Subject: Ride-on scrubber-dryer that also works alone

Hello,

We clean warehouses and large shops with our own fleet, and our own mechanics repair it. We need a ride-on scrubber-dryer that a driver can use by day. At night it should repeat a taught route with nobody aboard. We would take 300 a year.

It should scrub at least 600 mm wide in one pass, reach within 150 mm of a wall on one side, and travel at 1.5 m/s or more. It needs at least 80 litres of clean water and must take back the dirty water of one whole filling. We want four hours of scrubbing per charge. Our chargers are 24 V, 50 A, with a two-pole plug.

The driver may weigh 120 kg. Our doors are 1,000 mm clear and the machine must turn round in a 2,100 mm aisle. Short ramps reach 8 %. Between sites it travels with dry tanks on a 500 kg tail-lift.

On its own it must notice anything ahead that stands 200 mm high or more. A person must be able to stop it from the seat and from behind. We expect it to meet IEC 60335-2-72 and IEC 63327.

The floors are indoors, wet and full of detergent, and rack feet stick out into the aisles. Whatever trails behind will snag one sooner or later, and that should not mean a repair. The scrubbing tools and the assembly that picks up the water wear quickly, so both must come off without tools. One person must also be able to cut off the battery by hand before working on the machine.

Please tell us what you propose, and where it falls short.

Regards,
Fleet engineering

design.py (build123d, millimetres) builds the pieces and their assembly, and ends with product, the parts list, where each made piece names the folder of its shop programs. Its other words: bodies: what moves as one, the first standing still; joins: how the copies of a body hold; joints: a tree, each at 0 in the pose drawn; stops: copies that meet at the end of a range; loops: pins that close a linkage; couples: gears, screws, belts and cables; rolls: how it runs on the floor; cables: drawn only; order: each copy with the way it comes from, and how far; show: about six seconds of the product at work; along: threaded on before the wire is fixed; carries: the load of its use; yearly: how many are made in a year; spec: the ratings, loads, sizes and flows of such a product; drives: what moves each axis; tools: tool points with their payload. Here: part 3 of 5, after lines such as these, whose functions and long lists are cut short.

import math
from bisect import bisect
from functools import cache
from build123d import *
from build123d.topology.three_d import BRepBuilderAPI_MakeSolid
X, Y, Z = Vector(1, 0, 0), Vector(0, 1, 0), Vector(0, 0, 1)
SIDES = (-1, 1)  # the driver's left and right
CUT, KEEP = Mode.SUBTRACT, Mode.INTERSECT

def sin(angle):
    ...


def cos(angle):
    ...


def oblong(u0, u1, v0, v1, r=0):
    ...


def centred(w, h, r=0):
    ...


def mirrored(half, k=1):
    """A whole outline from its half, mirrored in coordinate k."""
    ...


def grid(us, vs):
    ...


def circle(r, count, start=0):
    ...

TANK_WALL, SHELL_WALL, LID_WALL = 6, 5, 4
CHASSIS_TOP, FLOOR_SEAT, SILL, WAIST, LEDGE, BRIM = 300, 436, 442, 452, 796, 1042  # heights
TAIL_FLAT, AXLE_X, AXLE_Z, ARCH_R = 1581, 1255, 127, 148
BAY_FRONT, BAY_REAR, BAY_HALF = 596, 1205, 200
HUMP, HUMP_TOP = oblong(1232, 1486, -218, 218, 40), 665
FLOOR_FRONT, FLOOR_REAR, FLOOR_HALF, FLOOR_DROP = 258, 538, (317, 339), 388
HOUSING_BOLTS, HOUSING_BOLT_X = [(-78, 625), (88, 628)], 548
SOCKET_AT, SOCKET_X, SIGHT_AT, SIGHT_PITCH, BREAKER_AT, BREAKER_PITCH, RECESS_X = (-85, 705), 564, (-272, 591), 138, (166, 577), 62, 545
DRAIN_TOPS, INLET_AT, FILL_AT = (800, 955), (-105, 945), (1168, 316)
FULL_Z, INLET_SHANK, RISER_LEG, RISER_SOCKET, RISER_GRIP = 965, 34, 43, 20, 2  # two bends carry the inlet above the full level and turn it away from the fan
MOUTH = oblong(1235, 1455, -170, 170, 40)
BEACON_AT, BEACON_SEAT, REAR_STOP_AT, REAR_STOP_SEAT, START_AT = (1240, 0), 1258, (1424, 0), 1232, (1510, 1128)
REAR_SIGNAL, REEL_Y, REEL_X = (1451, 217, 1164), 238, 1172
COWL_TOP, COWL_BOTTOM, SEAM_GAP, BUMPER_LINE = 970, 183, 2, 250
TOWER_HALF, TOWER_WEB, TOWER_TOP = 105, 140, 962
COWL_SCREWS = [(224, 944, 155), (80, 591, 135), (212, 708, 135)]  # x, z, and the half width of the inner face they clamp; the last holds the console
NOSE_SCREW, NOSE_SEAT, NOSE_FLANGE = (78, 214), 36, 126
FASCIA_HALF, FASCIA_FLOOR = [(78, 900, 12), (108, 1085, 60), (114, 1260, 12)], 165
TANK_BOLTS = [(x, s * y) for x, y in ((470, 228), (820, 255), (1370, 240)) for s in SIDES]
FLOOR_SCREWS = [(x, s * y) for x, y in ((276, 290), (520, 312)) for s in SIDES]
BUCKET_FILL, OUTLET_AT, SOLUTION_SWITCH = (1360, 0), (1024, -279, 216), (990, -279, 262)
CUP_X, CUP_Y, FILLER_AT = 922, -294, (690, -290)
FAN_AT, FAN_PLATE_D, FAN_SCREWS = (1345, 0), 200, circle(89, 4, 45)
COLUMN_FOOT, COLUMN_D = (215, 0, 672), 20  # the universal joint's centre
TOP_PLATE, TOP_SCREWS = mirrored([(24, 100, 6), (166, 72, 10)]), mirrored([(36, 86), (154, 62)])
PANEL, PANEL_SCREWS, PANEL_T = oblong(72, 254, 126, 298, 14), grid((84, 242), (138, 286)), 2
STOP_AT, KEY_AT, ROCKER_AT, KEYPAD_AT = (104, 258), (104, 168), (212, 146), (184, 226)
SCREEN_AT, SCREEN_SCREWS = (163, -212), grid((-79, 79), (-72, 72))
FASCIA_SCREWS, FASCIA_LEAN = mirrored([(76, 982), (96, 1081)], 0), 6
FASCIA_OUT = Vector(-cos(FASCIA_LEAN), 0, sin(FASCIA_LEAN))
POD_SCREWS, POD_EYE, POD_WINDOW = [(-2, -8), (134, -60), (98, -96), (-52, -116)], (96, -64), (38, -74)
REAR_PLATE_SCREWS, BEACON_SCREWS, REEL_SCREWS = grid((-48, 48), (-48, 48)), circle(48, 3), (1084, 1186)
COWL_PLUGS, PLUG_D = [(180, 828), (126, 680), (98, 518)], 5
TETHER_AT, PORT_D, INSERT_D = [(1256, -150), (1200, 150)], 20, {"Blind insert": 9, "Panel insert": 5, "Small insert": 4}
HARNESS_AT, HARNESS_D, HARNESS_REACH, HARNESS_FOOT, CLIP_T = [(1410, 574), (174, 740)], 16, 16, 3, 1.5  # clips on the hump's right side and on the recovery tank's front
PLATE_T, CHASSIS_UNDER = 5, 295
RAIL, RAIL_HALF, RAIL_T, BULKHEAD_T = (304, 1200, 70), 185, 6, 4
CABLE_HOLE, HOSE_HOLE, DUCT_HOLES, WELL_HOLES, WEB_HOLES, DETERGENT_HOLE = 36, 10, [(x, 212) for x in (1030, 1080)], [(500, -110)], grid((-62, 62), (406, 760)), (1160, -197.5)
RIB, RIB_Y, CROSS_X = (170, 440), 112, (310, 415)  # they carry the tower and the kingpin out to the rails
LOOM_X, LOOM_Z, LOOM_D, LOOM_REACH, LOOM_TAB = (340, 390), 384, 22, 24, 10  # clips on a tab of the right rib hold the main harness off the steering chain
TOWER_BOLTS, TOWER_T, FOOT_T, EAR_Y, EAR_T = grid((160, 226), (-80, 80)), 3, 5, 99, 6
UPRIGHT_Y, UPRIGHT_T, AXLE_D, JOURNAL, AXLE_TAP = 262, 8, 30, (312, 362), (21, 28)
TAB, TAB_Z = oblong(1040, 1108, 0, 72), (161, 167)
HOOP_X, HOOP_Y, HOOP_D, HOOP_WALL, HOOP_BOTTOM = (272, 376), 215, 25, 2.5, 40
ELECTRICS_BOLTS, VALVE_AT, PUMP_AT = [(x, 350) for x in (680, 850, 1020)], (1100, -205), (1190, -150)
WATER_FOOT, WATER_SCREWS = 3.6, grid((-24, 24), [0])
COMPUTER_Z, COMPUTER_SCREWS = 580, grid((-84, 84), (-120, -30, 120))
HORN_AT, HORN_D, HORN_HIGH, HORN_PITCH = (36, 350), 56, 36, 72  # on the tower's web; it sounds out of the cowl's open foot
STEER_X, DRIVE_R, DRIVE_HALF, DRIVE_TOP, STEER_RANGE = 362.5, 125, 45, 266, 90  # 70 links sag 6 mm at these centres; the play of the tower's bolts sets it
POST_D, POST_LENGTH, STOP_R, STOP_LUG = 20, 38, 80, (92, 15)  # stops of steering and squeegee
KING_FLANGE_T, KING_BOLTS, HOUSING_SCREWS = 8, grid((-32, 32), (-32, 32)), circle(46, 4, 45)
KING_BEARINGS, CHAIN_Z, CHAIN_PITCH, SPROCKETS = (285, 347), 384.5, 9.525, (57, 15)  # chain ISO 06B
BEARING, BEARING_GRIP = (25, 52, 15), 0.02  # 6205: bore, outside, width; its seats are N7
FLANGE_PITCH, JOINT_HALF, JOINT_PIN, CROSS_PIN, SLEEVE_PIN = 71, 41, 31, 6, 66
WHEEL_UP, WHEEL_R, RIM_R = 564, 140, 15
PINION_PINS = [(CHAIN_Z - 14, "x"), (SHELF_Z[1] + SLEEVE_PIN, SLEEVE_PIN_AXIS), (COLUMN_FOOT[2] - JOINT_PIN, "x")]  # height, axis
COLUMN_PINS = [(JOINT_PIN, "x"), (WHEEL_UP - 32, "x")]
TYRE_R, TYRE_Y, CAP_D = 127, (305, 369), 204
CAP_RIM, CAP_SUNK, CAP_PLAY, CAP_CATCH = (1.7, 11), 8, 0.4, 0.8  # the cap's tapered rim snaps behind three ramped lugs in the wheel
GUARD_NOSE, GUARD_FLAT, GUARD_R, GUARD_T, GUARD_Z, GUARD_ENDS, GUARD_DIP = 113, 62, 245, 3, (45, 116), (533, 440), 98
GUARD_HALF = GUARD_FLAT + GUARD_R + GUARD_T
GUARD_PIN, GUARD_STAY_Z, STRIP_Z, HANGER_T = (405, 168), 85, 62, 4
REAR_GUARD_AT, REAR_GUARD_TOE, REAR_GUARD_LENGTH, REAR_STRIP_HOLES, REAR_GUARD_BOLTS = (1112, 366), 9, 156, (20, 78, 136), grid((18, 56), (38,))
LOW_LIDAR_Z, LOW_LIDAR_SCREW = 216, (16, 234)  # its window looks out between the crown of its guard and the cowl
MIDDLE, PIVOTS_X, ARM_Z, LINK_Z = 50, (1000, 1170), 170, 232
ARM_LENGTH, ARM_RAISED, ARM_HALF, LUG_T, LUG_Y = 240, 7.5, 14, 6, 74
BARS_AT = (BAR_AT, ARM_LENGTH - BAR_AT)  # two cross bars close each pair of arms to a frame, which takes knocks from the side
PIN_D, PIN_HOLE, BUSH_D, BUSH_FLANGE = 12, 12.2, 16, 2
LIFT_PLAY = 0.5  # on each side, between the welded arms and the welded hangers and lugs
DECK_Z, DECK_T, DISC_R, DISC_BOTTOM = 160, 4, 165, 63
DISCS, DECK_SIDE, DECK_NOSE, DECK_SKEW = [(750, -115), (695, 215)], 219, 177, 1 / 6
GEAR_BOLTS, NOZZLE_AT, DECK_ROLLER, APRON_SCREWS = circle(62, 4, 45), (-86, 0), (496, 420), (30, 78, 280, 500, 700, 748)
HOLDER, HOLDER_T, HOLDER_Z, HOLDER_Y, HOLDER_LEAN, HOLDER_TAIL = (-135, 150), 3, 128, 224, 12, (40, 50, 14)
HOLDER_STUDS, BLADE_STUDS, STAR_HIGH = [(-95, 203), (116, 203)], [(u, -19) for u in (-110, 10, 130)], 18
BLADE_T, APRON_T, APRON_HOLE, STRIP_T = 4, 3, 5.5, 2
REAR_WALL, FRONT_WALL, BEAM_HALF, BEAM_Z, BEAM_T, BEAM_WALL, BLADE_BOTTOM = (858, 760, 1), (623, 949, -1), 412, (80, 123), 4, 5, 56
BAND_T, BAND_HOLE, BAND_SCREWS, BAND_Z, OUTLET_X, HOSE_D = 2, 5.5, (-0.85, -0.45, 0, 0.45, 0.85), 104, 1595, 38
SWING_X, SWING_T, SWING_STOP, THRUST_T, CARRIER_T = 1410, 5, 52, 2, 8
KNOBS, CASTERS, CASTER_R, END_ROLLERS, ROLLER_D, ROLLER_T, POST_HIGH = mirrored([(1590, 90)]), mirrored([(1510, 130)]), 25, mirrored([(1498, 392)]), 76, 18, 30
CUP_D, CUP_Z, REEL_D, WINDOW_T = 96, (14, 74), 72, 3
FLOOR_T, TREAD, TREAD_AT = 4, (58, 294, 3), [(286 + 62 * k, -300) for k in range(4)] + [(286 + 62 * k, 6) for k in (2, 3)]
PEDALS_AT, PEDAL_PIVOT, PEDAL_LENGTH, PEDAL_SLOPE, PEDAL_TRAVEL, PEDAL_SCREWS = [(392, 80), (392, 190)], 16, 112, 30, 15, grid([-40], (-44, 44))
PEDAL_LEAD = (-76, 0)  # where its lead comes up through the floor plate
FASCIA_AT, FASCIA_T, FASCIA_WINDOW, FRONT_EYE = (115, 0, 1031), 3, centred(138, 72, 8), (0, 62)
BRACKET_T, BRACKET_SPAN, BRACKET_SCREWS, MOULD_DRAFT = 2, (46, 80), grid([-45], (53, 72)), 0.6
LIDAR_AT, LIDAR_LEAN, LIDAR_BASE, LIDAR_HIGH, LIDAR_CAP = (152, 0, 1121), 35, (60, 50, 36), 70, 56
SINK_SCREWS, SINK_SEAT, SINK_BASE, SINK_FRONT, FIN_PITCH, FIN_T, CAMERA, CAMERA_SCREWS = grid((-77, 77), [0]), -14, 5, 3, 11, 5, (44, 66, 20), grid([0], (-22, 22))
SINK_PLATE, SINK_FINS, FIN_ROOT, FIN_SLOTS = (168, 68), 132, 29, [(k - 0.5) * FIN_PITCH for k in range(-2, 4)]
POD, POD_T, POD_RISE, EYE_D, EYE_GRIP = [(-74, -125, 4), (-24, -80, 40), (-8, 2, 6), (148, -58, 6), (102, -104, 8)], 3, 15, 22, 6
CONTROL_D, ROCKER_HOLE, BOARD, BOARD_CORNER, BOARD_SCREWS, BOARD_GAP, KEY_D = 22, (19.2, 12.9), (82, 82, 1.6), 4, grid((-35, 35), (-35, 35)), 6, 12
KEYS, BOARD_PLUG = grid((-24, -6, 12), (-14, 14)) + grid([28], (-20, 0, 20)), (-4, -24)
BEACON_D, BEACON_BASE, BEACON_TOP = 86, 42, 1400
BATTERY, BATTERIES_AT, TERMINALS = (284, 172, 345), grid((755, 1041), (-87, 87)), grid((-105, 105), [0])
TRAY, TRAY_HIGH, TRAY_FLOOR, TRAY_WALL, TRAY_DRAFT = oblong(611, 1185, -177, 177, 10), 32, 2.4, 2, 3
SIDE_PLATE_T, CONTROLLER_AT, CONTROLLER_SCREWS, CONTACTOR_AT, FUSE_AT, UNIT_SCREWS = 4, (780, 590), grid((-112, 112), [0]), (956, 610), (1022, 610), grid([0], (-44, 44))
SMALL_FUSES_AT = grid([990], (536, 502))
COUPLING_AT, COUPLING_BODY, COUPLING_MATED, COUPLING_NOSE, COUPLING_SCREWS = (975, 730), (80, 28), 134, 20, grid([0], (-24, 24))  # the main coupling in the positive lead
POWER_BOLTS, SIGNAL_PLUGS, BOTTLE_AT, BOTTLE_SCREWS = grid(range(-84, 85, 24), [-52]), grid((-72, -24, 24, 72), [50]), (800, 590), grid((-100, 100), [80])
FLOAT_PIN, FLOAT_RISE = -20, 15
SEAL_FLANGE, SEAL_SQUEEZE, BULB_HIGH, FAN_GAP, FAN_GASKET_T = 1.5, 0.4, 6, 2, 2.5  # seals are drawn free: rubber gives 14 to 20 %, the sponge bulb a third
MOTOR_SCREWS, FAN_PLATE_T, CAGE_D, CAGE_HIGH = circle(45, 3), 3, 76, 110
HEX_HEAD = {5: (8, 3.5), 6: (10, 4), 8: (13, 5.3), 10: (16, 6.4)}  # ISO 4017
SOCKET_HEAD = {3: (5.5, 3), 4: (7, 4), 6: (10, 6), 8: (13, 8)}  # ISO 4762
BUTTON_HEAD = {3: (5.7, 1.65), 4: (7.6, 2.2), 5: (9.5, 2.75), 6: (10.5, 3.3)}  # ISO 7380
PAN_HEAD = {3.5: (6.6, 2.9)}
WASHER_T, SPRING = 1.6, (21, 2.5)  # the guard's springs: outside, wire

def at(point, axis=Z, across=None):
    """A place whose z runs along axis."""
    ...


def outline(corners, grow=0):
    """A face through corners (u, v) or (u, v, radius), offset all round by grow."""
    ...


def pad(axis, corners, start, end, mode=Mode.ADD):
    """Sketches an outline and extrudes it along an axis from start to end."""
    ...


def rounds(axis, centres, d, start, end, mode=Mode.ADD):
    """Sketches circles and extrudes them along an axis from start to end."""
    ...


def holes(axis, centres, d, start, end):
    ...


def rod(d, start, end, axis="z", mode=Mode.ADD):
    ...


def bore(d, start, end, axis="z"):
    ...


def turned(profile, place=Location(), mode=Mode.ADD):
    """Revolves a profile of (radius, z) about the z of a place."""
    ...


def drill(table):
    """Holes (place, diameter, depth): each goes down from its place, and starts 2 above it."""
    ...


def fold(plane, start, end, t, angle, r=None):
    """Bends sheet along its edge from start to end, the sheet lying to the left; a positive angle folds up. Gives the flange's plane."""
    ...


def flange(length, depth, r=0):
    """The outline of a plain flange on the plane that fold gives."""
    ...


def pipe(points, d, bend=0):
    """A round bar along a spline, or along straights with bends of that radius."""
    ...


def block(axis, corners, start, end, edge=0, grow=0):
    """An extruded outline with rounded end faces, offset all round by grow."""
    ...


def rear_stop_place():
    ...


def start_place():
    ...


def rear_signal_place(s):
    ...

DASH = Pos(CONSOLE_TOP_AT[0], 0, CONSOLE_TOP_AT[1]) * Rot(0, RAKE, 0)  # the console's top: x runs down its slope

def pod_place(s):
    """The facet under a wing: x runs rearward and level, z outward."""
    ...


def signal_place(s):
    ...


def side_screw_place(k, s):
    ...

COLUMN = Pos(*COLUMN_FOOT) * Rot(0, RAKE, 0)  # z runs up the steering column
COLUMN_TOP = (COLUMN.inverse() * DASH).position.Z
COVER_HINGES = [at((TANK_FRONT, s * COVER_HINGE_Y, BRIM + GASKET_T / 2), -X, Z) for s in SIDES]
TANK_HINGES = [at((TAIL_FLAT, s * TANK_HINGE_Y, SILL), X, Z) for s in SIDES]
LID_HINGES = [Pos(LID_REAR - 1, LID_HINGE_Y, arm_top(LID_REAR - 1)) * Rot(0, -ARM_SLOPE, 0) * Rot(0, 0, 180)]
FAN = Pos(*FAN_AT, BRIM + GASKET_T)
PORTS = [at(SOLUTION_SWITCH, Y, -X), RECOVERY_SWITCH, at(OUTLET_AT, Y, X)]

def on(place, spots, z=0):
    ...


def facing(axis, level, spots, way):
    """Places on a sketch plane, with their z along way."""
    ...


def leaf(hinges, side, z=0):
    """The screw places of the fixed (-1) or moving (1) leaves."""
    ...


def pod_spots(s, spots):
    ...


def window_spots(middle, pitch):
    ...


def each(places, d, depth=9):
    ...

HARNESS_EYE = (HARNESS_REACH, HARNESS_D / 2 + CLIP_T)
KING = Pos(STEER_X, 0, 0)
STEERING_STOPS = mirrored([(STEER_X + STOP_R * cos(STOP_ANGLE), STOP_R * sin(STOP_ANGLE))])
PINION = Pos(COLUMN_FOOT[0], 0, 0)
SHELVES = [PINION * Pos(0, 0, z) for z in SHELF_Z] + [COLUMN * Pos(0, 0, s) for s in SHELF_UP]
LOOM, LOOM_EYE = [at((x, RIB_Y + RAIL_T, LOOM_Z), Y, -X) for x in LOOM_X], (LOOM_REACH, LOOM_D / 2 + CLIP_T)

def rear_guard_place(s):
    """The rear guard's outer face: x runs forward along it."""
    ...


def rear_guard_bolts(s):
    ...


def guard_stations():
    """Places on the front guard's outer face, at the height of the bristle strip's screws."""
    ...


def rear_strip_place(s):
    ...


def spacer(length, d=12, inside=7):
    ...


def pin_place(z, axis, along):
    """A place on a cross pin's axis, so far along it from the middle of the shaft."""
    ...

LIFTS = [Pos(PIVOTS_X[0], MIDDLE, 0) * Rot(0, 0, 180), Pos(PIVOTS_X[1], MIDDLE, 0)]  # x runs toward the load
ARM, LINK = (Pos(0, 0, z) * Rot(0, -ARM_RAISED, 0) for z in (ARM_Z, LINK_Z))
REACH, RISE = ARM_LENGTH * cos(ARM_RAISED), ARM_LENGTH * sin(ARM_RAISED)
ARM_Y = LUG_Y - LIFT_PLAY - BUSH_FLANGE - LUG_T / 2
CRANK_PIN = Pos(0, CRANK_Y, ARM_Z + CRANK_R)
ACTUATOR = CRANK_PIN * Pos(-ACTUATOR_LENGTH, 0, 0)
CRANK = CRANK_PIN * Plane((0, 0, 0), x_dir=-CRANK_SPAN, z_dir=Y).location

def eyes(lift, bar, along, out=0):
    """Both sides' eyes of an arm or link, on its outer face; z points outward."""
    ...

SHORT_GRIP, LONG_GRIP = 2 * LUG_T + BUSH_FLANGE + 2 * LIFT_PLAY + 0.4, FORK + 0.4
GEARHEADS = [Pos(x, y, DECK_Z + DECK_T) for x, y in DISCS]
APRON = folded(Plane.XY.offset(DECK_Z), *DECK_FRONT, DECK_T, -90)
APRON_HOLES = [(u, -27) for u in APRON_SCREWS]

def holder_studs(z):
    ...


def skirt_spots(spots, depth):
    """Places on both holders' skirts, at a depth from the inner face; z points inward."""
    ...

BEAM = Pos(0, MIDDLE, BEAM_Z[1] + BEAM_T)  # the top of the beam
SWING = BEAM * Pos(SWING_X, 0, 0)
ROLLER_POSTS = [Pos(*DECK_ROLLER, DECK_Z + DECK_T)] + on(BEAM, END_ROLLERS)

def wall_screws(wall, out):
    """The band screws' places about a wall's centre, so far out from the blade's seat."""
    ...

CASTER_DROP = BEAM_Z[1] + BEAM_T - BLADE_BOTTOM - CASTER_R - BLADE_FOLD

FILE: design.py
PEDALS = [Pos(x, y, FLOOR_SEAT + FLOOR_T) for x, y in PEDALS_AT]


def make_floor_plate():
    t, (front, rear) = FLOOR_T, FLOOR_HALF
    with BuildPart() as part:
        floor = Plane.XY.offset(FLOOR_SEAT)
        pad(floor, mirrored([(FLOOR_FRONT - 14, 126, 3), (FLOOR_FRONT, 126), (FLOOR_FRONT, front), (FLOOR_REAR, rear)]), 0, t)
        for s in SIDES:
            edge = [(FLOOR_REAR, s * rear), (FLOOR_FRONT, s * front)][::s]
            pad(fold(floor, *edge, t, -90), flange(math.dist(*edge), FLOOR_SEAT - FLOOR_DROP - t, 6), 0, t)
        holes(floor, FLOOR_SCREWS, 5.5, 0, t)
        holes(floor, [(x + u, y + v) for x, y in PEDALS_AT for u, v in PEDAL_SCREWS], 6, 0, t)
        holes(floor, [(x + PEDAL_LEAD[0], y + PEDAL_LEAD[1]) for x, y in PEDALS_AT], 12, 0, t)
    return part.part


def make_tread():
    width, length, t = TREAD
    with BuildPart() as part:
        ribs = [p for k in range(6, 0, -1) for p in ((width * k / 7 + 1.5, t), (width * k / 7, t - 1.5), (width * k / 7 - 1.5, t))]
        pad("y", [(0, 0), (width, 0), (width, t), *ribs, (0, t)], 0, length)
    return part.part


def make_pedal_base():
    with BuildPart() as part:
        pad("z", [(12, -36, 4), (12, 36, 4), (-24, 36, 6), (-30, 52, 6), (-50, 52, 6), (-56, 30, 6), (-94, 30, 8), (-94, -30, 8), (-56, -30, 6), (-50, -52, 6), (-30, -52, 6), (-24, -36, 6)], 0, 5)
        pad("y", [(12, 4), (12, PEDAL_PIVOT + 8, 8), (-10, PEDAL_PIVOT + 8, 8), (-16, 4)], -36, 36)
        pad("z", centred(60, 52.6), 5, 40, CUT)
        rounds("y", [(0, PEDAL_PIVOT)], 8, -36, 36)
        rounds("z", [(-76, 0)], 30, 4, 50)  # sensor, and the treadle's stop
        pad(Pos(0, 0, PEDAL_PIVOT) * Rot(0, PEDAL_SLOPE - PEDAL_TRAVEL, 0), oblong(-PEDAL_LENGTH, -50, -20, 20), 2, 40, CUT)
        holes("z", PEDAL_SCREWS, 6.6, 0, 5)
    return part.part

def make_treadle():
    with BuildPart() as part:
        rod(18, -26, 26, "y")
        pad("z", [(0, -26), (0, 26), (-24, 26, 6), (-34, 35, 6), (-PEDAL_LENGTH, 35, 12), (-PEDAL_LENGTH, -35, 12), (-34, -35, 6), (-24, -26, 6)], 2, 9)
        for x in range(44, PEDAL_LENGTH - 8, 12):
            pad("z", oblong(-x - 3, -x + 3, -28, 28), 9, 11)
        bore(8.2, -26, 26, "y")
    return part.part


def screwed_plate(w, h, r, pitch, t):
    with BuildPart() as part:
        pad("z", centred(w, h, r), 0, t)
        holes("z", window_spots((0, 0), pitch), 4.5, 0, t)
    return part.part


def make_level_window():
    return screwed_plate(26, SIGHT_PITCH + 24, 12, SIGHT_PITCH, WINDOW_T)


def make_breaker_plate():
    return screwed_plate(50, BREAKER_PITCH + 28, 24, BREAKER_PITCH, PANEL_T)


# ---------------------------------------------------------------- sensors
FRONT = at(FASCIA_AT, FASCIA_OUT, -Y)  # the fascia's face: y runs up it
LIDAR = Pos(*LIDAR_AT) * Rot(0, -LIDAR_LEAN, 0) * Rot(0, 0, 90)
LIDAR_SCREWS = [at((LIDAR_BASE[0] / 2, s * LOW_LIDAR_SCREW[0], LOW_LIDAR_Z - LOW_LIDAR_SCREW[1]), X) for s in SIDES]
FASCIA_FEET, LIDAR_HOLE = facing("x", FASCIA_FLOOR, FASCIA_SCREWS, FASCIA_OUT), (LIDAR * Pos(0, 0, 62), LIDAR_CAP + 1, 62)


def fascia_side(grow, half=130):
    face = lambda z: (FASCIA_AT[0] + (z - FASCIA_AT[2]) * math.tan(math.radians(FASCIA_LEAN)), z)
    return block("y", [face(900), (*face(1128), 90), (156, 1179, 12), (260, 1173), (260, 900)], -half, half, grow=grow)


def drafted(place, d, start, end, mode=Mode.ADD):
    """A boss or a cored hole that widens from d at start."""
    turned([(0, start), (d / 2, start), (d / 2 + abs(end - start) * sin(MOULD_DRAFT), end), (0, end)], place, mode)


def fascia_moulding():
    """The fascia as it leaves the mould, which opens square to its face."""
    bosses = on(FRONT, SINK_SCREWS + BRACKET_SCREWS)
    with BuildPart() as part:
        add(fascia_side(0))
        with BuildPart(mode=CUT):
            add(fascia_side(-FASCIA_T))
            for foot in FASCIA_FEET:
                drafted(foot, 13, -2, 60, CUT)
            for boss in bosses:
                drafted(boss, 7, SINK_SEAT, 0, CUT)
            drafted(FRONT * Pos(*FRONT_EYE), EYE_D + 4, -EYE_GRIP, 0, CUT)
        with BuildPart(mode=KEEP):
            extrude(Plane.YZ.offset(FASCIA_FLOOR) * outline(mirrored(FASCIA_HALF, 0), -2), amount=80, dir=-X, taper=-MOULD_DRAFT)
            pad(at((FASCIA_AT[0] - 6, 0, COWL_TOP + 3), FASCIA_OUT, -Y), oblong(-200, 200, -200, 0), -100, 100, CUT)
        pad(FRONT, FASCIA_WINDOW, -FASCIA_T - 1, 1, CUT)
        drafted(FRONT * Pos(*FRONT_EYE), EYE_D, -EYE_GRIP - 1, 1, CUT)
        for boss in bosses:
            drafted(boss, 2.7, -2, SINK_SEAT - 1, CUT)
        for foot in FASCIA_FEET:
            drafted(foot, 4.6, -3, FASCIA_T, CUT)
            drafted(foot, 9, FASCIA_T, 62, CUT)
    return part.part


def make_fascia():
    with BuildPart() as part:
        add(fascia_moulding())
        drill([LIDAR_HOLE])
    return part.part


def make_lidar_bracket():
    (low, high), root = BRACKET_SPAN, -LIDAR_BASE[0] / 2 - 2 * BRACKET_T
    foot = Plane.XY.offset(SINK_SEAT - BRACKET_T)
    with BuildPart() as part:
        pad(foot, [(root, low), (root, high), (root - 18, high, 4), (root - 18, low, 4)], 0, BRACKET_T)
        holes(foot, BRACKET_SCREWS, 4, 0, BRACKET_T)
        web = fold(foot, (root, low), (root, high), BRACKET_T, -90)
        pad(web, [(0, 0), (0, -4), (40, -41, 7), (56, -35, 7), (high - low, -4), (high - low, 0)], 0, BRACKET_T)
        drill(each([FRONT.inverse() * LIDAR * p * Pos(0, 0, BRACKET_T) for p in LIDAR_SCREWS], 4.5, BRACKET_T))
    return part.part


def make_lidar():
    length, width, high = LIDAR_BASE
    with BuildPart() as part:
        pad("z", centred(length, width, 3), -high, 0)
        turned([(0, 0), (20, 0), (20, 40), (22, 40), (LIDAR_CAP / 2 - 2, LIDAR_HIGH - 9), (LIDAR_CAP / 2, LIDAR_HIGH - 9), (LIDAR_CAP / 2, LIDAR_HIGH, 2), (0, LIDAR_HIGH)])
        drill(each(LIDAR_SCREWS, 4, 10))
    return part.part


def make_heat_sink():
    floor, (length, width), r = SINK_SEAT, SINK_PLATE, (FIN_PITCH - FIN_T) / 2
    with BuildPart() as part:
        pad("z", centred(length, width, 4), floor - SINK_BASE, floor)
        pad("z", centred(SINK_FINS, width, 4), floor, SINK_FRONT)
        pad("z", centred(CAMERA[0] + 1, 2 * width), floor, SINK_FRONT, CUT)
        for s, y in grid(SIDES, FIN_SLOTS):
            pad("z", oblong(s * FIN_ROOT, s * length / 2, y - r, y + r, r), floor, SINK_FRONT, CUT)
        holes("z", SINK_SCREWS, 4, floor - SINK_BASE, floor)
        holes("z", CAMERA_SCREWS, 4.5, floor - SINK_BASE, floor)
        bore(12, floor - SINK_BASE, floor)
    return part.part


def make_depth_camera():
    w, h, deep = CAMERA
    with BuildPart() as part:
        add(block("z", centred(w, h, 10), 0, deep + 4, 3))
        pad("z", centred(w - 16, h - 12, 4), deep + 2, deep + 5, CUT)
        rounds("z", grid((-6, 6), (-20, 20)), 8, deep + 2, deep + 3.5)
        holes("z", CAMERA_SCREWS, 4, 0, 9)
    return part.part


def make_depth_lens():
    with BuildPart() as part:
        pad("z", centred(20, 22, 2), CAMERA[2] + 2, CAMERA[2] + 3.5)
    return part.part


def latches(d, grip):
    """Six spring fingers that catch behind a wall."""
    r = d / 2
    turned([(r - 1, 0), (r, 0), (r, -grip), (r + 0.5, -grip), (r - 0.4, -grip - 3), (r - 1, -grip - 3)])
    for angle in (0, 60, 120):
        pad(Rot(0, 0, angle), centred(d + 4, 2), -grip - 3, 0, CUT)


def make_camera():
    r = EYE_D / 2
    with BuildPart() as part:
        latches(EYE_D, EYE_GRIP)
        turned([(0, -9), (r - 2.5, -9), (r - 2.5, 0), (r + 2, 0), (r + 2, 2, 1), (7, 2), (5, -1), (3, -1), (0, 0)])
    return part.part


def make_side_camera():
    with BuildPart() as part:
        latches(24, 5)
        rod(19, -22, 0)
        pad("z", centred(38, 26, 12.9), 0, 2)
        holes("z", [(-8, 0), (8, 0)], 9, 1, 2)
    return part.part


def make_left_pod():
    (u, v), (eye_u, eye_v) = POD_WINDOW, POD_EYE
    bulge = [(-12, -98, 10), (4, -26, 10), (122, -60, 10), (88, -88, 8)]
    crown = [(14, -88, 9), (18, -52, 9), (118, -56, 8), (92, -80, 8)]
    with BuildPart() as part:
        pad("z", POD, 0, POD_T)
        loft([Pos(0, 0, POD_T) * outline(bulge), Pos(0, 0, POD_RISE) * outline(crown)], ruled=True)
        rounds("z", [POD_EYE], EYE_D + 8, POD_T, POD_RISE)
        loft([Pos(u, v, 5) * outline(centred(40, 28, 13)), Pos(u, v, POD_RISE + 1) * outline(centred(54, 38, 17))], ruled=True, mode=CUT)
        for spots, d in (([POD_WINDOW], 24), ([POD_EYE], EYE_D), (POD_SCREWS, 3.5)):
            holes("z", spots, d, 0, POD_RISE)
        holes("z", POD_SCREWS, 8, POD_T, POD_RISE)
        holes("z", [POD_EYE], EYE_D + 3, 0, POD_RISE - EYE_GRIP)
    return part.part


def make_right_pod():
    return mirror(make_left_pod(), Plane.XZ)


def make_signal():
    with BuildPart() as part:
        turned([(0, -18), (9.5, -18), (9.5, 0), (12.5, 0), (12.5, 3, 2), (7.5, 3), (7.5, 2), (0, 2)])
    return part.part


def make_signal_lens():
    with BuildPart() as part:
        turned([(0, 2), (7.5, 2), (7.5, 9, 6), (0, 9)])
    return part.part


def make_beacon_base():
    r = BEACON_D / 2
    with BuildPart() as part:
        turned([(0, 0), (52.5, 0), (52.5, 3), (r, 3), (r, BEACON_BASE), (0, BEACON_BASE)])
        holes("z", BEACON_SCREWS, 4.5, 0, 3)
    return part.part


def make_beacon_dome():
    r, top = BEACON_D / 2, BEACON_TOP - BEACON_SEAT
    with BuildPart() as part:
        ribs = [(r - k % 2, BEACON_BASE + 4 * k) for k in range(15)]
        turned([(r - 4, BEACON_BASE), *ribs, (r - 1, top, 38), (0, top), (0, top - 3), (r - 4, top - 3, 35)])
    return part.part


# ---------------------------------------------------------------- controls
PANEL_FACE = DASH * Pos(0, 0, PANEL_T)
KEYPAD = DASH * Pos(*KEYPAD_AT)
REAR_PLATES = [rear_stop_place(), start_place()]


def make_top_plate():
    with BuildPart() as part:
        pad("z", TOP_PLATE, 0, PANEL_T)
        holes("z", TOP_SCREWS, 4.5, 0, PANEL_T)
    return part.part


def make_panel():
    (x, y), (u, v) = ROCKER_AT, KEYPAD_AT
    with BuildPart() as part:
        pad("z", PANEL, 0, PANEL_T)
        pad(Pos(x, y), centred(*ROCKER_HOLE), 0, PANEL_T, CUT)
        holes("z", PANEL_SCREWS, 4.5, 0, PANEL_T)
        holes("z", [STOP_AT, KEY_AT], CONTROL_D + 0.3, 0, PANEL_T)  # IEC 60947-5-1, 22 mm
        holes(Pos(u, v), KEYS, KEY_D + 0.8, 0, PANEL_T)
        holes(Pos(u, v), BOARD_SCREWS, 4.2, 0, PANEL_T)
    return part.part


def make_key_mat():
    with BuildPart() as part:
        pad("z", centred(76, 60, 3), -BOARD_GAP, 0)
        pad("z", centred(72, 56, 1), -BOARD_GAP, -1.3, CUT)
        rounds("z", KEYS, KEY_D, 0, PANEL_T + 1.5)
        holes("z", KEYS, 8, -BOARD_GAP, -0.7)  # 0.2 above each switch
    return part.part


def make_panel_board():
    w, h, t = BOARD
    with BuildPart() as part:
        pad("z", centred(w, h, BOARD_CORNER), 0, t)
        holes("z", BOARD_SCREWS, 3.2, 0, t)
    return part.part


def make_rear_plate():
    with BuildPart() as part:
        pad("z", centred(112, 114, 8), 0, PANEL_T)
        holes("z", REAR_PLATE_SCREWS, 4.5, 0, PANEL_T)
        bore(CONTROL_D + 0.3, 0, PANEL_T)
    return part.part


def control(head):
    """A 22 mm panel control, with the profile of its head."""
    turned([(0, -40), (9, -40), (9, -16), (CONTROL_D / 2, -16), (CONTROL_D / 2, 0), (14.5, 0), *head])


def make_stop_button():
    with BuildPart() as part:
        control([(14.5, 10), (11, 10), (11, 19), (20, 19), (20, 30, 6), (0, 32)])
    return part.part


def make_start_button():
    with BuildPart() as part:
        control([(14.5, 5, 1), (11.5, 5), (11.5, 7), (0, 8)])
    return part.part


def make_key_switch():
    with BuildPart() as part:
        control([(14.5, 4, 2), (0, 4)])
        pad("y", mirrored([(4, 3), (4, 12), (11, 16, 3), (11, 34, 8)], 0), -1.5, 1.5)
    return part.part


def make_control_nut():
    with BuildPart() as part:
        pad("z", circle(15, 8), 0, 5)
        bore(CONTROL_D, 0, 5)
    return part.part


def make_rocker():
    with BuildPart() as part:
        pad("z", centred(19, 12.7), -11, 0)
        pad("z", centred(7.8, 4.8), -17, -11)
        pad("z", centred(21, 15), 0, 2)
        pad("y", [(-8.3, 2), (8.3, 2), (8.3, 5), (-8.3, 3)], -5, 5)
    return part.part


def make_touchscreen():
    with BuildPart() as part:
        pad("z", centred(174, 160, 10), 0, 6)
        rod(100, -24, 0)
        pad("z", centred(146, 112, 2), 5, 6, CUT)
        holes("z", SCREEN_SCREWS, 4.5, 0, 6)
    return part.part


COMPUTER = at((TOWER_WEB, 0, COMPUTER_Z), -X, -Y)  # y runs up


def make_computer():
    with BuildPart() as part:
        pad("z", centred(184, 280, 8), 0, 4)
        pad("z", centred(152, 270, 6), 4, 40)
        for x in range(-66, 67, 12):
            pad("z", oblong(x - 1.5, x + 1.5, -125, 125), 40, 56)
        for s in SIDES:  # trunk sockets
            rounds("y", grid((-50, 50), [22]), 24, s * 135, s * 152)
        pad("z", centred(64, 64), 44, 56, CUT)
        pad("z", centred(62, 62, 4), 40, 62)  # fan
        holes("z", [(0, 0)], 56, 50, 62)
        rod(24, 50, 61)
        holes("z", COMPUTER_SCREWS, 4.5, 0, 4)
    return part.part


HORN, HORN_SCREWS = at((TOWER_WEB, *HORN_AT), -X, Z), window_spots((0, 0), HORN_PITCH)  # x runs up


def make_horn():
    r = HORN_D / 2
    with BuildPart() as part:
        pad("z", centred(16, HORN_PITCH + 14, 6), 0, 4)
        turned([(0, 0), (r, 0), (r, HORN_HIGH, 3), (14, HORN_HIGH), (6, HORN_HIGH - 12), (0, HORN_HIGH - 12)])
        holes("z", HORN_SCREWS, 4.5, 0, 4)
    return part.part


# ---------------------------------------------------------------- supply and plumbing
BATTERIES = [Pos(x, y, CHASSIS_TOP + TRAY_FLOOR) for x, y in BATTERIES_AT]
PLATE_FACE = RAIL_HALF + RAIL_T + SIDE_PLATE_T
CONTROLLER, CONTACTOR, FUSE, COUPLING = (at((x, PLATE_FACE, z), Y, -X) for x, z in (CONTROLLER_AT, CONTACTOR_AT, FUSE_AT, COUPLING_AT))  # y runs up
CHARGE_FUSE, CONTROL_FUSE = (at((x, PLATE_FACE, z), Y, Z) for x, z in SMALL_FUSES_AT)  # y runs rearward
BOTTLE = at((BOTTLE_AT[0], -PLATE_FACE, BOTTLE_AT[1]), -Y, X)
VALVE, PUMP = (Pos(x, y, CHASSIS_UNDER) * Rot(180, 0, 0) for x, y in (VALVE_AT, PUMP_AT))


def tray_form(wall=0, floor=0):
    with BuildPart() as form:
        extrude(Pos(0, 0, TRAY_FLOOR - floor) * outline(TRAY, wall), amount=TRAY_HIGH + floor, dir=Z, taper=-TRAY_DRAFT)
        fillet(form.faces().sort_by(Axis.Z)[0].edges(), 2 + wall)
    return form.part


def make_battery_tray():
    with BuildPart() as part:
        add(tray_form(TRAY_WALL, TRAY_FLOOR))
        add(tray_form(), mode=CUT)
    return part.part


def make_battery():
    length, width, high = BATTERY
    with BuildPart() as part:
        pad("z", centred(length, width, 8), 0, high)
        rounds("z", grid((-52, 0, 52), [0]), 30, high, high + 6)
        rounds("z", TERMINALS, 22, high, high + 10)
        rounds("z", TERMINALS, 8, high + 10, high + 24)
    return part.part


def side_plate(top, spots, d, tab=()):
    corners = oblong(650, 1050, ELECTRICS_BOLTS[0][1] - 20, top, 10)
    with BuildPart() as part:
        pad("y", [*corners[:3], *tab, corners[3]], 0, SIDE_PLATE_T)
        pad("y", oblong(700, 1000, 400, 480, 20), 0, SIDE_PLATE_T, CUT)
        holes("y", ELECTRICS_BOLTS, 5, 0, SIDE_PLATE_T)
        holes("y", [(p.position.X, p.position.Z) for p in spots], d, 0, SIDE_PLATE_T)
    return part.part


def electrics_screws(z):
    return on(CONTROLLER, CONTROLLER_SCREWS, z) + [p for unit in (CONTACTOR, FUSE, CHARGE_FUSE, CONTROL_FUSE) for p in on(unit, UNIT_SCREWS, z)] + on(COUPLING, COUPLING_SCREWS, z)


def make_electrics_plate():
    (x, z), top, half = COUPLING_AT, 676, 35
    return side_plate(top, electrics_screws(0), 5, [(x + half, top, 10), (x + half, z + half, 10), (x - half, z + half, 10), (x - half, top, 10)])


def make_bottle_plate():
    return side_plate(690, on(BOTTLE, BOTTLE_SCREWS), 6.6)


def make_controller():
    with BuildPart() as part:
        pad("z", centred(240, 150, 6), 0, 5)
        pad("z", centred(208, 146, 6), 5, 20)
        rounds("z", POWER_BOLTS, 12, 20, 27)
        for x, y in SIGNAL_PLUGS:
            pad(Pos(x, y), centred(34, 16, 2), 20, 27)
        holes("z", CONTROLLER_SCREWS, 5.5, 0, 5)
    return part.part


def screwed_unit(width):
    pad("z", centred(width, 104, 5), 0, 5)
    holes("z", UNIT_SCREWS, 5.5, 0, 5)


def make_contactor():
    with BuildPart() as part:
        screwed_unit(50)
        pad("z", centred(50, 70, 6), 5, 22)
        rounds("z", grid((-13, 13), [20]), 10, 22, 27)
    return part.part


def make_fuse():
    with BuildPart() as part:
        screwed_unit(28)
        pad("z", centred(24, 70, 3), 5, 20)
        rounds("z", grid([0], (-25, 25)), 10, 20, 27)
    return part.part


def coupling_nose(play, mode=Mode.ADD):
    (length, side), half = COUPLING_BODY, COUPLING_NOSE / 2 + play
    pad("x", oblong(-half, half, side / 2 - half, side / 2 + half, 2), COUPLING_MATED - 1.5 * length - play, length / 2, mode)


def make_battery_socket():
    length, side = COUPLING_BODY
    with BuildPart() as part:
        pad("z", centred(side, 62, 5), 0, 5)
        pad("x", oblong(-side / 2, side / 2, 0, side, 2), -length / 2, length / 2)
        coupling_nose(0.1, CUT)
        holes("z", COUPLING_SCREWS, 5.5, 0, 5)
    return part.part


def make_battery_plug():
    length, side = COUPLING_BODY
    with BuildPart() as part:
        pad("x", oblong(-side / 2, side / 2, 0, side, 2), length / 2, COUPLING_MATED - length / 2)
        coupling_nose(0)
    return part.part


def make_charge_socket():
    with BuildPart() as part:
        pad("z", centred(30, 59, 4), 0, 3)
        pad("z", centred(24, 36, 2), 3, 16)
        rod(22, -34, 0)
        for s in SIDES:
            pad("z", oblong(-8, 8, s * 1.5, s * 15), 6, 16, CUT)
        holes("z", window_spots((0, 0), 50), 3.5, 0, 3)
    return part.part


def make_bottle():
    with BuildPart() as part:
        add(block("z", centred(280, 230, 20), 0, 41, 8))
        rounds("y", [(FILLER_AT[0] - BOTTLE_AT[0], 20)], 30, 110, 132)
        holes("z", BOTTLE_SCREWS, 6, 0, 10)
    return part.part


def water_unit(body):
    with BuildPart() as part:
        pad("z", centred(62, 26, 6), 0, WATER_FOOT)
        turned(body)
        rounds("y", [(0, body[-1][1] - 12)], 11, -34, 34)
        holes("z", WATER_SCREWS, 5.5, 0, WATER_FOOT)
    return part.part


def make_valve():
    return water_unit([(0, 0), (16, 0), (16, 36), (12, 36), (12, 42), (17, 42), (17, 66), (0, 66)])


def make_pump():
    return water_unit([(0, 0), (15, 0), (15, 44), (18, 44), (18, 76), (0, 76)])


STUB = [(0, -14), (7.6, -14), (8.6, -11.5), (8, -11.5), (8, 0), (13, 0)]  # barbed behind the port seal


def make_port_seal():
    r = PORT_D / 2 + SEAL_SQUEEZE
    with BuildPart() as part:
        turned([(8, SEAL_FLANGE), (13, SEAL_FLANGE), (13, 0), (r, 0), (r, -TANK_WALL), (r + 0.8, -TANK_WALL), (r - 0.8, -10), (8, -10)])
    return part.part


def make_funnel():
    r = 15 + SEAL_SQUEEZE
    with BuildPart() as part:
        turned([(r - 2.5, 0), (r, 0), (r, -6), (r + 0.8, -6), (6, -22), (6, -32), (4, -32), (4, -21), (r - 2.5, -7)])
    return part.part


def make_filter():
    with BuildPart() as part:
        turned([*STUB, (13, 62), (5.5, 62), (5.5, 80), (0, 80)])
        rounds("y", [(0, 42)], 30, 0, 56)
        pad("y", oblong(-3, 3, 6, 26, 2), -24, 0)  # shut-off cock
        bore(8, -14, 80)
    return part.part


def make_nozzle():
    with BuildPart() as part:
        turned([(3, -14), (4.5, -14), (6, -DECK_T), (5 + SEAL_SQUEEZE, -DECK_T), (5 + SEAL_SQUEEZE, 0), (8, 0), (8, 5), (5, 5), (5, 20), (3, 20)])
    return part.part


def make_level_switch():
    """The nose of its tongue stops the float both ways."""
    heel, slope = FLOAT_PIN - 6, math.tan(math.radians(FLOAT_RISE))
    knee = 6 * math.tan(math.radians(FLOAT_RISE / 2))
    with BuildPart() as part:
        turned([*STUB, (13, 4), (0, 4)])
        pad("x", [(-4, -14), (-4, heel), (knee, heel, 5.9), (4, heel + (4 - knee) * slope), (4, -14)], -3.8, 3.8)
        rounds("x", [(0, FLOAT_PIN)], 3, -6.5, 6.5)
    return part.part


def make_float():
    with BuildPart() as part:
        turned([(0, -58), (8, -58, 2), (8, FLOAT_PIN - 6), (0, FLOAT_PIN - 6)])
        for s in SIDES:
            pad("x", [(-4, FLOAT_PIN - 7), (-4, FLOAT_PIN + 4, 3.9), (4, FLOAT_PIN + 4, 3.9), (4, FLOAT_PIN - 7)], s * 3.9, s * 6.5)
        holes("x", [(0, FLOAT_PIN)], 3.1, -7, 7)
    return part.part


def barbed_sleeve(d, top, barb):
    """It seals in a port of diameter d, and catches behind the wall."""
    r = d / 2 + SEAL_SQUEEZE
    turned([(r - 2, top), (r, top), (r, barb), (r + 0.8, barb), (r - 0.8, barb - 5), (r - 2, barb - 5)])


def fill_cap(d, high):
    with BuildPart() as part:
        pad("z", [((d / 2 + 9 + k % 2) * cos(7.5 * k), (d / 2 + 9 + k % 2) * sin(7.5 * k)) for k in range(48)], 0, high)
        rod(d - 2, -12, 0)
        barbed_sleeve(d, 0, -TANK_WALL)
        bore(d - 6, -12, high - 4)
    return part.part


def make_bucket_cap():
    return fill_cap(100, 16)


def make_hose_cap():
    return fill_cap(40, 36)


def elbow(d, reach, shank=14):
    """A hose tail that stands in a port of diameter d, and turns toward +x."""
    path = [(0, 0, -shank), (0, 0, reach), (d, 0, reach)]
    with BuildPart() as part:
        add(pipe(path, d, d * 0.55))
        barbed_sleeve(d, 5, -TANK_WALL - 1)
        add(pipe(path, d - 5, d * 0.55), mode=CUT)
    return part.part


def make_drain_elbow():
    return elbow(30, 26)


def make_inlet_elbow():
    return elbow(HOSE_D, 34, INLET_SHANK)


def make_riser_bend():
    """Its socket is drawn free; it stretches over a hose tail, or the plain end of another bend."""
    path = [(0, 0, RISER_SOCKET), (0, 0, RISER_LEG), (RISER_LEG, 0, RISER_LEG)]
    with BuildPart() as part:
        add(pipe(path, HOSE_D, HOSE_D * 0.55))
        rod(HOSE_D + 6, 0, RISER_SOCKET + 2)
        add(pipe(path, HOSE_D - 5, HOSE_D * 0.55), mode=CUT)
        bore(HOSE_D - RISER_GRIP, 0, RISER_SOCKET)
    return part.part


def make_hose_clip():
    r = HOSE_D / 2 + 2
    with BuildPart() as part:
        rounds("y", [(0, r + 8)], 2 * r + 5, -9, 9)
        pad("z", centred(12, 18), 0, 8)
        holes("y", [(0, r + 8)], 2 * r, -9, 9)
        pad("z", centred(1.8 * r, 20), r + 8, 60, CUT)
        bore(5.2, 0, 9)
        bore(10, 3, 12)
    return part.part


def p_clip(d, eye):
    with BuildPart() as part:
        rounds("x", [eye], 2 * eye[1], -6, 6)
        pad("z", oblong(-6, 6, -7, eye[0]), 0, HARNESS_FOOT)
        holes("x", [eye], d, -6, 6)
        bore(5.3, 0, HARNESS_FOOT)
    return part.part


def make_harness_clip():
    return p_clip(HARNESS_D, HARNESS_EYE)


def make_loom_clip():
    return p_clip(LOOM_D, LOOM_EYE)


def make_drain_cuff():
    r = HOSE_D / 2 + 2
    with BuildPart() as part:
        turned([(0, -24), (r, -24), (r, 50), (r + 2, 52), (r + 2, 58), (r - 1, 60), (r - 1, 72), (r + 2, 74), (r + 2, 100, 8), (0, 100)])
    return part.part


def fan_disc(t):
    with BuildPart() as part:
        rod(FAN_PLATE_D, 0, t)
        bore(50, 0, t)
        holes("z", FAN_SCREWS + MOTOR_SCREWS, 5.5, 0, t)
    return part.part


def make_fan_plate():
    return fan_disc(FAN_PLATE_T)


def make_fan_gasket():
    return fan_disc(FAN_GASKET_T)


def make_vacuum_motor():
    with BuildPart() as part:
        turned([(0, 30), (22, 30), (22, 0), (55, 0, 4), (55, 72, 8), (48, 84), (44, 84), (44, 150), (40, 166, 6), (0, 166)])
        holes("z", MOTOR_SCREWS, 5, 0, 12)
    return part.part


def make_float_cage():
    r = CAGE_D / 2
    with BuildPart() as part:
        turned([(25, 0), (53, 0), (53, -3), (r, -3), (r, -CAGE_HIGH), (0, -CAGE_HIGH), (0, 3 - CAGE_HIGH), (r - 3, 3 - CAGE_HIGH), (r - 3, -3), (25, -3)])
        for angle in range(0, 180, 30):
            pad(Rot(0, 0, angle), centred(CAGE_D + 4, 12), 12 - CAGE_HIGH, -16, CUT)
        holes("z", MOTOR_SCREWS, 5.5, -3, 0)
    return part.part


def make_tank_seal():
    with BuildPart() as part:
        for grow, low, high in ((12, BRIM, BRIM + BULB_HIGH), (0, BRIM - TANK_WALL, BRIM), (4, BRIM - TANK_WALL - 2, BRIM - TANK_WALL)):
            extrude(Pos(0, 0, low) * (outline(MOUTH, grow) - outline(MOUTH, -3)), amount=high - low, dir=Z)
    return part.part


# ---------------------------------------------------------------- standard parts
def hexagon(flats):
    return circle(flats / 2 / cos(30), 6)


def hex_bolt(d, length):
    flats, high = HEX_HEAD[d]
    with BuildPart() as part:
        pad("z", hexagon(flats), 0, high)
        rod(d, -length, 0)
    return part.part


def round_screw(heads, d, length):
    across, high = heads[d]
    rim = [(across / 2, high)] if heads is SOCKET_HEAD else [(across / 2, high * 0.3), (across * 0.38, high * 0.85, across / 3), (across * 0.24, high)]
    with BuildPart() as part:
        turned([(0, -length), (d / 2, -length), (d / 2, 0), (across / 2, 0), *rim, (0, high)])
        pad("z", hexagon(d * 0.6), high * 0.4, high, CUT)
    return part.part


def socket_screw(d, length):
    return round_screw(SOCKET_HEAD, d, length)


def button_screw(d, length):
    return round_screw(BUTTON_HEAD, d, length)


def tapping_screw(d, length):
    return round_screw(PAN_HEAD, d, length)


def nut(d, flats, high):
    with BuildPart() as part:
        pad("z", hexagon(flats), 0, high)
        bore(d, 0, high)
    return part.part


def insert(d, length):
    with BuildPart() as part:
        rod(d + 1, -length, 0)
        bore(d, -length, 0)
    return part.part


def blind_insert(d, length):
    with BuildPart() as part:
        rod(d + 4.08, -length, 0)
        bore(d, 1 - length, 0)
    return part.part


def grommet(plate, hole=CABLE_HOLE, inside=CABLE_HOLE - 5):
    """Its head lies on z = 0, and its lip snaps behind the plate."""
    r = hole / 2
    with BuildPart() as part:
        turned([(inside / 2, 1.5, 1), (r + 2, 1.5, 1), (r + 2, 0), (r, 0), (r, -plate), (r + 0.8, -plate), (r - 0.5, -plate - 2), (inside / 2, -plate - 2, 1)])
    return part.part


def make_cowl_plug():
    r = PLUG_D / 2
    with BuildPart() as part:
        turned([(0, 1.5), (r + 1.5, 1.5, 1), (r + 1.5, 0), (r, 0), (r, -SHELL_WALL), (r + 0.6, -SHELL_WALL), (r - 0.5, -SHELL_WALL - 2), (0, -SHELL_WALL - 2)])
    return part.part


def dowel(d, low, high):
    with BuildPart() as part:
        rod(d, low, high)
    return part.part


def make_e_clip():
    with BuildPart() as part:
        rod(18.5, 0, 1.1)
        bore(9, 0, 1.1)
        pad("z", [(0, -3.8), (10, -6), (10, 6), (0, 3.8)], 0, 1.1, CUT)
    return part.part


GUARD_SPRING = LONG_GRIP - 0.2 - HANGER_T - GUARD_T - 2.5


def make_guard_sleeve():
    return spacer(GUARD_SPRING - 0.3, 15, 13)


def make_guard_spring():
    return spacer(GUARD_SPRING, SPRING[0], SPRING[0] - 2 * SPRING[1])


# ---------------------------------------------------------------- where each copy stands
def moved(places, z):
    return [p * Pos(0, 0, z) for p in places]


def flipped(places, z=0):
    return [p * Rot(180, 0, 0) for p in moved(places, z)]


def pod_places(spots, z):
    return [p for s in SIDES for p in on(pod_place(s), pod_spots(s, spots), z)]


HERE = [Location()]
HUBS = [at((AXLE_X, 0, AXLE_Z), Y * s) for s in SIDES]
BEARING_SEATS = [hub * Pos(0, 0, z) for hub in HUBS for z in (JOURNAL[0], JOURNAL[1] - BEARING[2])] + [KING * Pos(0, 0, z) for z in KING_BEARINGS]
FLANGE_SEATS = [PINION * Pos(0, 0, CHASSIS_TOP + FOOT_T), SHELVES[0], *SHELVES[2:]]
UPPER_SHAFT = COLUMN * Rot(0, 0, 90)
GUARD_PINS = [at((GUARD_PIN[0], s * (GUARD_HALF + HANGER_T + 0.2), GUARD_PIN[1]), -Y * s) for s in SIDES]
EYES = [p for along in (0, ARM_LENGTH) for lift in LIFTS for bar in (ARM, LINK) for p in eyes(lift, bar, along)]
SHORT_PINS = flipped(EYES, BUSH_FLANGE + LIFT_PLAY + LUG_T + 0.2)
LONG_PINS = [lift * eye * at((0, s * LONG_GRIP / 2, 0), -Y * s) for eye, s in ((ACTUATOR, -1), (CRANK_PIN, 1)) for lift in LIFTS] + GUARD_PINS
WALL_CENTRES = [Pos(wall[0], MIDDLE, 0) for wall in (REAR_WALL, FRONT_WALL)]
COWL_SEATS = [side_screw_place(k, s) for k in range(3) for s in SIDES] + facing("x", NOSE_SEAT, mirrored([NOSE_SCREW], 0), -X)
SIGNALS = [place(s) for place in (signal_place, rear_signal_place) for s in SIDES]
SOCKET, SIGHT, BREAKER = (at((x, *spot), -X, -Y) for x, spot in ((SOCKET_X, SOCKET_AT), (RECESS_X, SIGHT_AT), (RECESS_X, BREAKER_AT)))

HINGE_SPOTS = [p for hinges in (TANK_HINGES, COVER_HINGES, LID_HINGES) for side in SIDES for p in leaf(hinges, side)]
*LEVEL_SWITCHES, FILTER = moved(PORTS, SEAL_FLANGE)  # on the switches y runs up
FAN_SEAT = FAN * Pos(0, 0, -FAN_GAP - FAN_PLATE_T)
REELS, BEACON = [Pos(REEL_X, s * REEL_Y, 0) for s in SIDES], Pos(*BEACON_AT, BEACON_SEAT)
PLACES = {
    # Chassis and guards
    "Chassis plate": HERE,
    "Rail": [Pos(0, y, CHASSIS_TOP) for y in (-RAIL_HALF - RAIL_T, RAIL_HALF)],
    "Front bulkhead": [Pos(BAY_FRONT, 0, 0)],
    "Weld nut": facing("x", BAY_FRONT + BULKHEAD_T, HOUSING_BOLTS, X) + facing("z", CHASSIS_UNDER, TOWER_BOLTS, -Z),
    "Rear bulkhead": [Pos(RAIL[1] - BULKHEAD_T, 0, CHASSIS_TOP)],
    "Nose rib": [Pos(0, y, CHASSIS_TOP) for y in (-RIB_Y - RAIL_T, RIB_Y)],
    "Cross member": [Pos(x, 0, CHASSIS_TOP) for x in CROSS_X],
    "Stop post": on(Location(), STEERING_STOPS, DRIVE_TOP + 2) + [Pos(SWING_X + SWING_STOP, MIDDLE, DECK_Z + DECK_T - POST_LENGTH)],
    "Axle upright": [Pos(0, y, 0) for y in (-UPRIGHT_Y - UPRIGHT_T, UPRIGHT_Y)],
    "Axle": HUBS[1:],
    "Guard tab": [Pos(0, s * (UPRIGHT_Y + UPRIGHT_T), sum(TAB_Z) / 2) * Rot(90 - 90 * s, 0, 0) for s in SIDES],
    "Hoop": [Pos(0, s * HOOP_Y, 0) for s in SIDES],
    "Guard hanger": [Pos(GUARD_PIN[0], 0, 0) * Rot(0, 0, 90 - 90 * s) for s in SIDES],
    "Lift hanger": [Pos(0, MIDDLE + s * (LUG_Y + LUG_T / 2), 0) for s in SIDES],
    "Actuator lug": [lift * ACTUATOR for lift in LIFTS],
    "Front guard": HERE,
    "Lidar guard": HERE,
    "Lidar crown": HERE,
    "Front strip": HERE,
    "Guard sleeve": moved(GUARD_PINS, 0.2 + HANGER_T + GUARD_T),
    "Guard spring": moved(GUARD_PINS, 0.2 + HANGER_T + GUARD_T),
    "Guard washer": moved(GUARD_PINS, LONG_GRIP - 2.5),
    "Stay spacer": [at((GUARD_NOSE + GUARD_T, 0, GUARD_STAY_Z), X)],
    "Stay bolt": [at((NOSE_FLANGE + PLATE_T, 0, GUARD_STAY_Z), X)],
    "Left rear guard": [rear_guard_place(-1)],
    "Right rear guard": [rear_guard_place(1)],
    "Rear strip": [rear_strip_place(s) for s in SIDES],
    "Strip screw": guard_stations() + [rear_guard_place(s) * at((u, 0, STRIP_Z), -Y * s) for s in SIDES for u in REAR_STRIP_HOLES],
    "Guard bolt": flipped(rear_guard_bolts(-1) + rear_guard_bolts(1)),
    # Wheels
    "Rear wheel": HUBS,
    "Inner ring": BEARING_SEATS,
    "Outer ring": BEARING_SEATS,
    "Wheel spacer": moved(HUBS, JOURNAL[0] + BEARING[2]),
    "Axle washer": moved(HUBS, JOURNAL[1]),
    "Axle bolt": moved(HUBS, JOURNAL[1] + 2.5),
    "Wheel cap": moved(HUBS, TYRE_Y[1] - CAP_SUNK),
    # Steering and traction
    "Kingpin housing": [KING],
    "Housing screw": on(KING, HOUSING_SCREWS, CHASSIS_TOP),
    "Kingpin": [KING],
    "Kingpin flange": [KING * Pos(0, 0, DRIVE_TOP)],
    "Kingpin spacer": [KING * Pos(0, 0, KING_BEARINGS[0] + BEARING[2])],
    "Drive case": [KING],
    "Drive wheel": [KING * at((0, 0, DRIVE_R), Y)],
    "Drive bolt": on(KING, KING_BOLTS, DRIVE_TOP + KING_FLANGE_T),
    "Key": [KING],
    "Chain wheel": [KING],
    "Kingpin washer": [KING * Pos(0, 0, CHAIN_Z + 2.5)],
    "Kingpin nut": [KING * Pos(0, 0, CHAIN_Z + 5.5)],
    "Chain": [KING],
    "Chain pinion": [PINION],
    "Tower": HERE,
    "Tower foot": [Pos(0, 0, CHASSIS_TOP)],
    "Shelf": SHELVES,
    "Cowl ear": [Pos(0, y, 0) for y in (-EAR_Y, EAR_Y - EAR_T)],
    "Tower nut": [at((x, s * (TOWER_HALF - TOWER_T), z), -Y * s) for x, z, _ in COWL_SCREWS[::2] for s in SIDES],
    "Tower bolt": on(Location(), TOWER_BOLTS, CHASSIS_TOP + FOOT_T),
    "Flange bearing": FLANGE_SEATS,
    "Bearing collar": FLANGE_SEATS,
    "Set screw": [p * at((16, 0, 21), X) for p in FLANGE_SEATS],
    "Flange screw": [q for p in FLANGE_SEATS + SHELVES[1:2] for q in on(p, window_spots((0, 0), FLANGE_PITCH), 7)],
    "Pinion shaft": [PINION],
    "Joint yoke": [Pos(*COLUMN_FOOT) * Rot(180, 0, 0), UPPER_SHAFT],
    "Joint cross": [COLUMN],
    "Column": [UPPER_SHAFT],
    "Steering motor": SHELVES[1:2],
    "Steering sleeve": SHELVES[1:2],
    "Cross pin": [p * pin_place(*pin, -16) for p, pins in ((PINION, PINION_PINS), (UPPER_SHAFT, COLUMN_PINS)) for pin in pins],
    "Steering wheel": [COLUMN * Pos(0, 0, WHEEL_UP)],
    "Column boot": [COLUMN * Pos(0, 0, COLUMN_TOP)],
    # Lifts
    "Lift arm": [lift * ARM * Pos(0, s * ARM_Y, 0) for lift in LIFTS for s in SIDES],
    "Cross bar": [lift * ARM * at((x, -ARM_Y - LUG_T / 2, 0), Y) for x in BARS_AT for lift in LIFTS],
    "Crank": [lift * CRANK for lift in LIFTS],
    "Lift link": [lift * LINK * Pos(0, s * ARM_Y, 0) for lift in LIFTS for s in SIDES],
    "Load lug": [lift * Pos(REACH, s * (LUG_Y + LUG_T / 2), 0) for lift in LIFTS for s in SIDES],
    "Bush": EYES,
    "Short pin": SHORT_PINS,
    "Long pin": LONG_PINS,
    "E-clip": moved(SHORT_PINS, SHORT_GRIP + 0.05) + moved(LONG_PINS, LONG_GRIP + 0.05),
    "Deck actuator": [LIFTS[0] * ACTUATOR],
    "Deck rod": [LIFTS[0] * ACTUATOR],
    "Squeegee actuator": [LIFTS[1] * ACTUATOR],
    "Squeegee rod": [LIFTS[1] * ACTUATOR],
    # Scrub deck
    "Deck plate": HERE,
    "Apron": [APRON.location * Pos(0, 0, DECK_T)],
    "Apron strip": [APRON.location * Pos(0, 0, DECK_T + APRON_T)],
    "Apron washer": on(APRON.location, APRON_HOLES, DECK_T + APRON_T + STRIP_T),
    "Apron screw": on(APRON.location, APRON_HOLES, DECK_T + APRON_T + STRIP_T + 1),
    "Brush motor": GEARHEADS,
    "Brush hub": GEARHEADS,
    "Gearhead bolt": flipped([p for g in GEARHEADS for p in on(g, GEAR_BOLTS, -DECK_T)]),
    "Brush": GEARHEADS,
    "Nozzle": [g * Pos(*NOZZLE_AT) for g in GEARHEADS],
    "Left holder": [Pos(*DISCS[0])],
    "Right holder": [Pos(*DISCS[1])],
    "Left side blade": [Pos(*DISCS[0])],
    "Right side blade": [Pos(*DISCS[1])],
    "Blade stud": skirt_spots(BLADE_STUDS, -HOLDER_T),
    "Blade clamp": skirt_spots(BLADE_STUDS[1:2], BLADE_T),
    "Blade nut": skirt_spots(BLADE_STUDS, BLADE_T + STRIP_T),
    "Holder bolt": flipped([Pos(*p) for p in holder_studs(HOLDER_Z)]),
    "Holder nut": [Pos(*p) for p in holder_studs(HOLDER_Z + HOLDER_T)],
    "Star nut": flipped([Pos(*p) for p in holder_studs(DECK_Z)]) + [Pos(*p) for p in holder_studs(DECK_Z + DECK_T)] + on(BEAM, KNOBS, SWING_T),
    "Roller post": ROLLER_POSTS,
    "Roller": moved(ROLLER_POSTS, POST_HIGH + 0.1),
    "Roller screw": moved(ROLLER_POSTS, POST_HIGH + 12.4 + WASHER_T),
    # Squeegee
    "Carrier": [Pos(SWING_X, MIDDLE, DECK_Z + DECK_T)],
    "Swing pin": [SWING],
    "Thrust washer": [SWING * Pos(0, 0, z) for z in (SWING_T, -THRUST_T - 0.1)],
    "End washer": [SWING * Pos(0, 0, -THRUST_T - 0.2 - DECK_T)],
    "Swing nut": flipped([SWING], -THRUST_T - 0.2 - DECK_T),
    "Swing arm": [BEAM],
    "Caster fork": on(BEAM, CASTERS),
    "Caster wheel": [p * at((0, 0, -CASTER_DROP), Y) for p in on(BEAM, CASTERS)],
    "Caster nut": on(BEAM, CASTERS, SWING_T),
    "Beam plate": [BEAM],
    "Rear wall": WALL_CENTRES[:1],
    "Front wall": WALL_CENTRES[1:],
    "Outlet": on(BEAM, [(OUTLET_X, 0)]),
    "Rear blade": WALL_CENTRES[:1],
    "Front blade": WALL_CENTRES[1:],
    "Rear band": WALL_CENTRES[:1],
    "Front band": WALL_CENTRES[1:],
    "Band screw": [c * p for c, wall in zip(WALL_CENTRES, (REAR_WALL, FRONT_WALL)) for p in wall_screws(wall, BLADE_T + BAND_T)],
    "Knob bolt": flipped(on(BEAM, KNOBS, -BEAM_T)),
    # Solution tank, supply and plumbing
    "Solution tank": HERE,
    "Tank insert": facing("z", CHASSIS_TOP, TANK_BOLTS, -Z),
    "Tank bolt": facing("z", CHASSIS_UNDER, TANK_BOLTS, -Z),
    "Bucket cap": [Pos(*BUCKET_FILL, HUMP_TOP)],
    "Hose cap": [Pos(*FILL_AT, SILL)],
    "Level switch": LEVEL_SWITCHES,
    "Float": LEVEL_SWITCHES,
    "Port seal": PORTS,
    "Filter": [FILTER],
    "Valve": [VALVE],
    "Pump": [PUMP],
    "Water screw": [p for unit in (VALVE, PUMP) for p in on(unit, WATER_SCREWS, WATER_FOOT)],
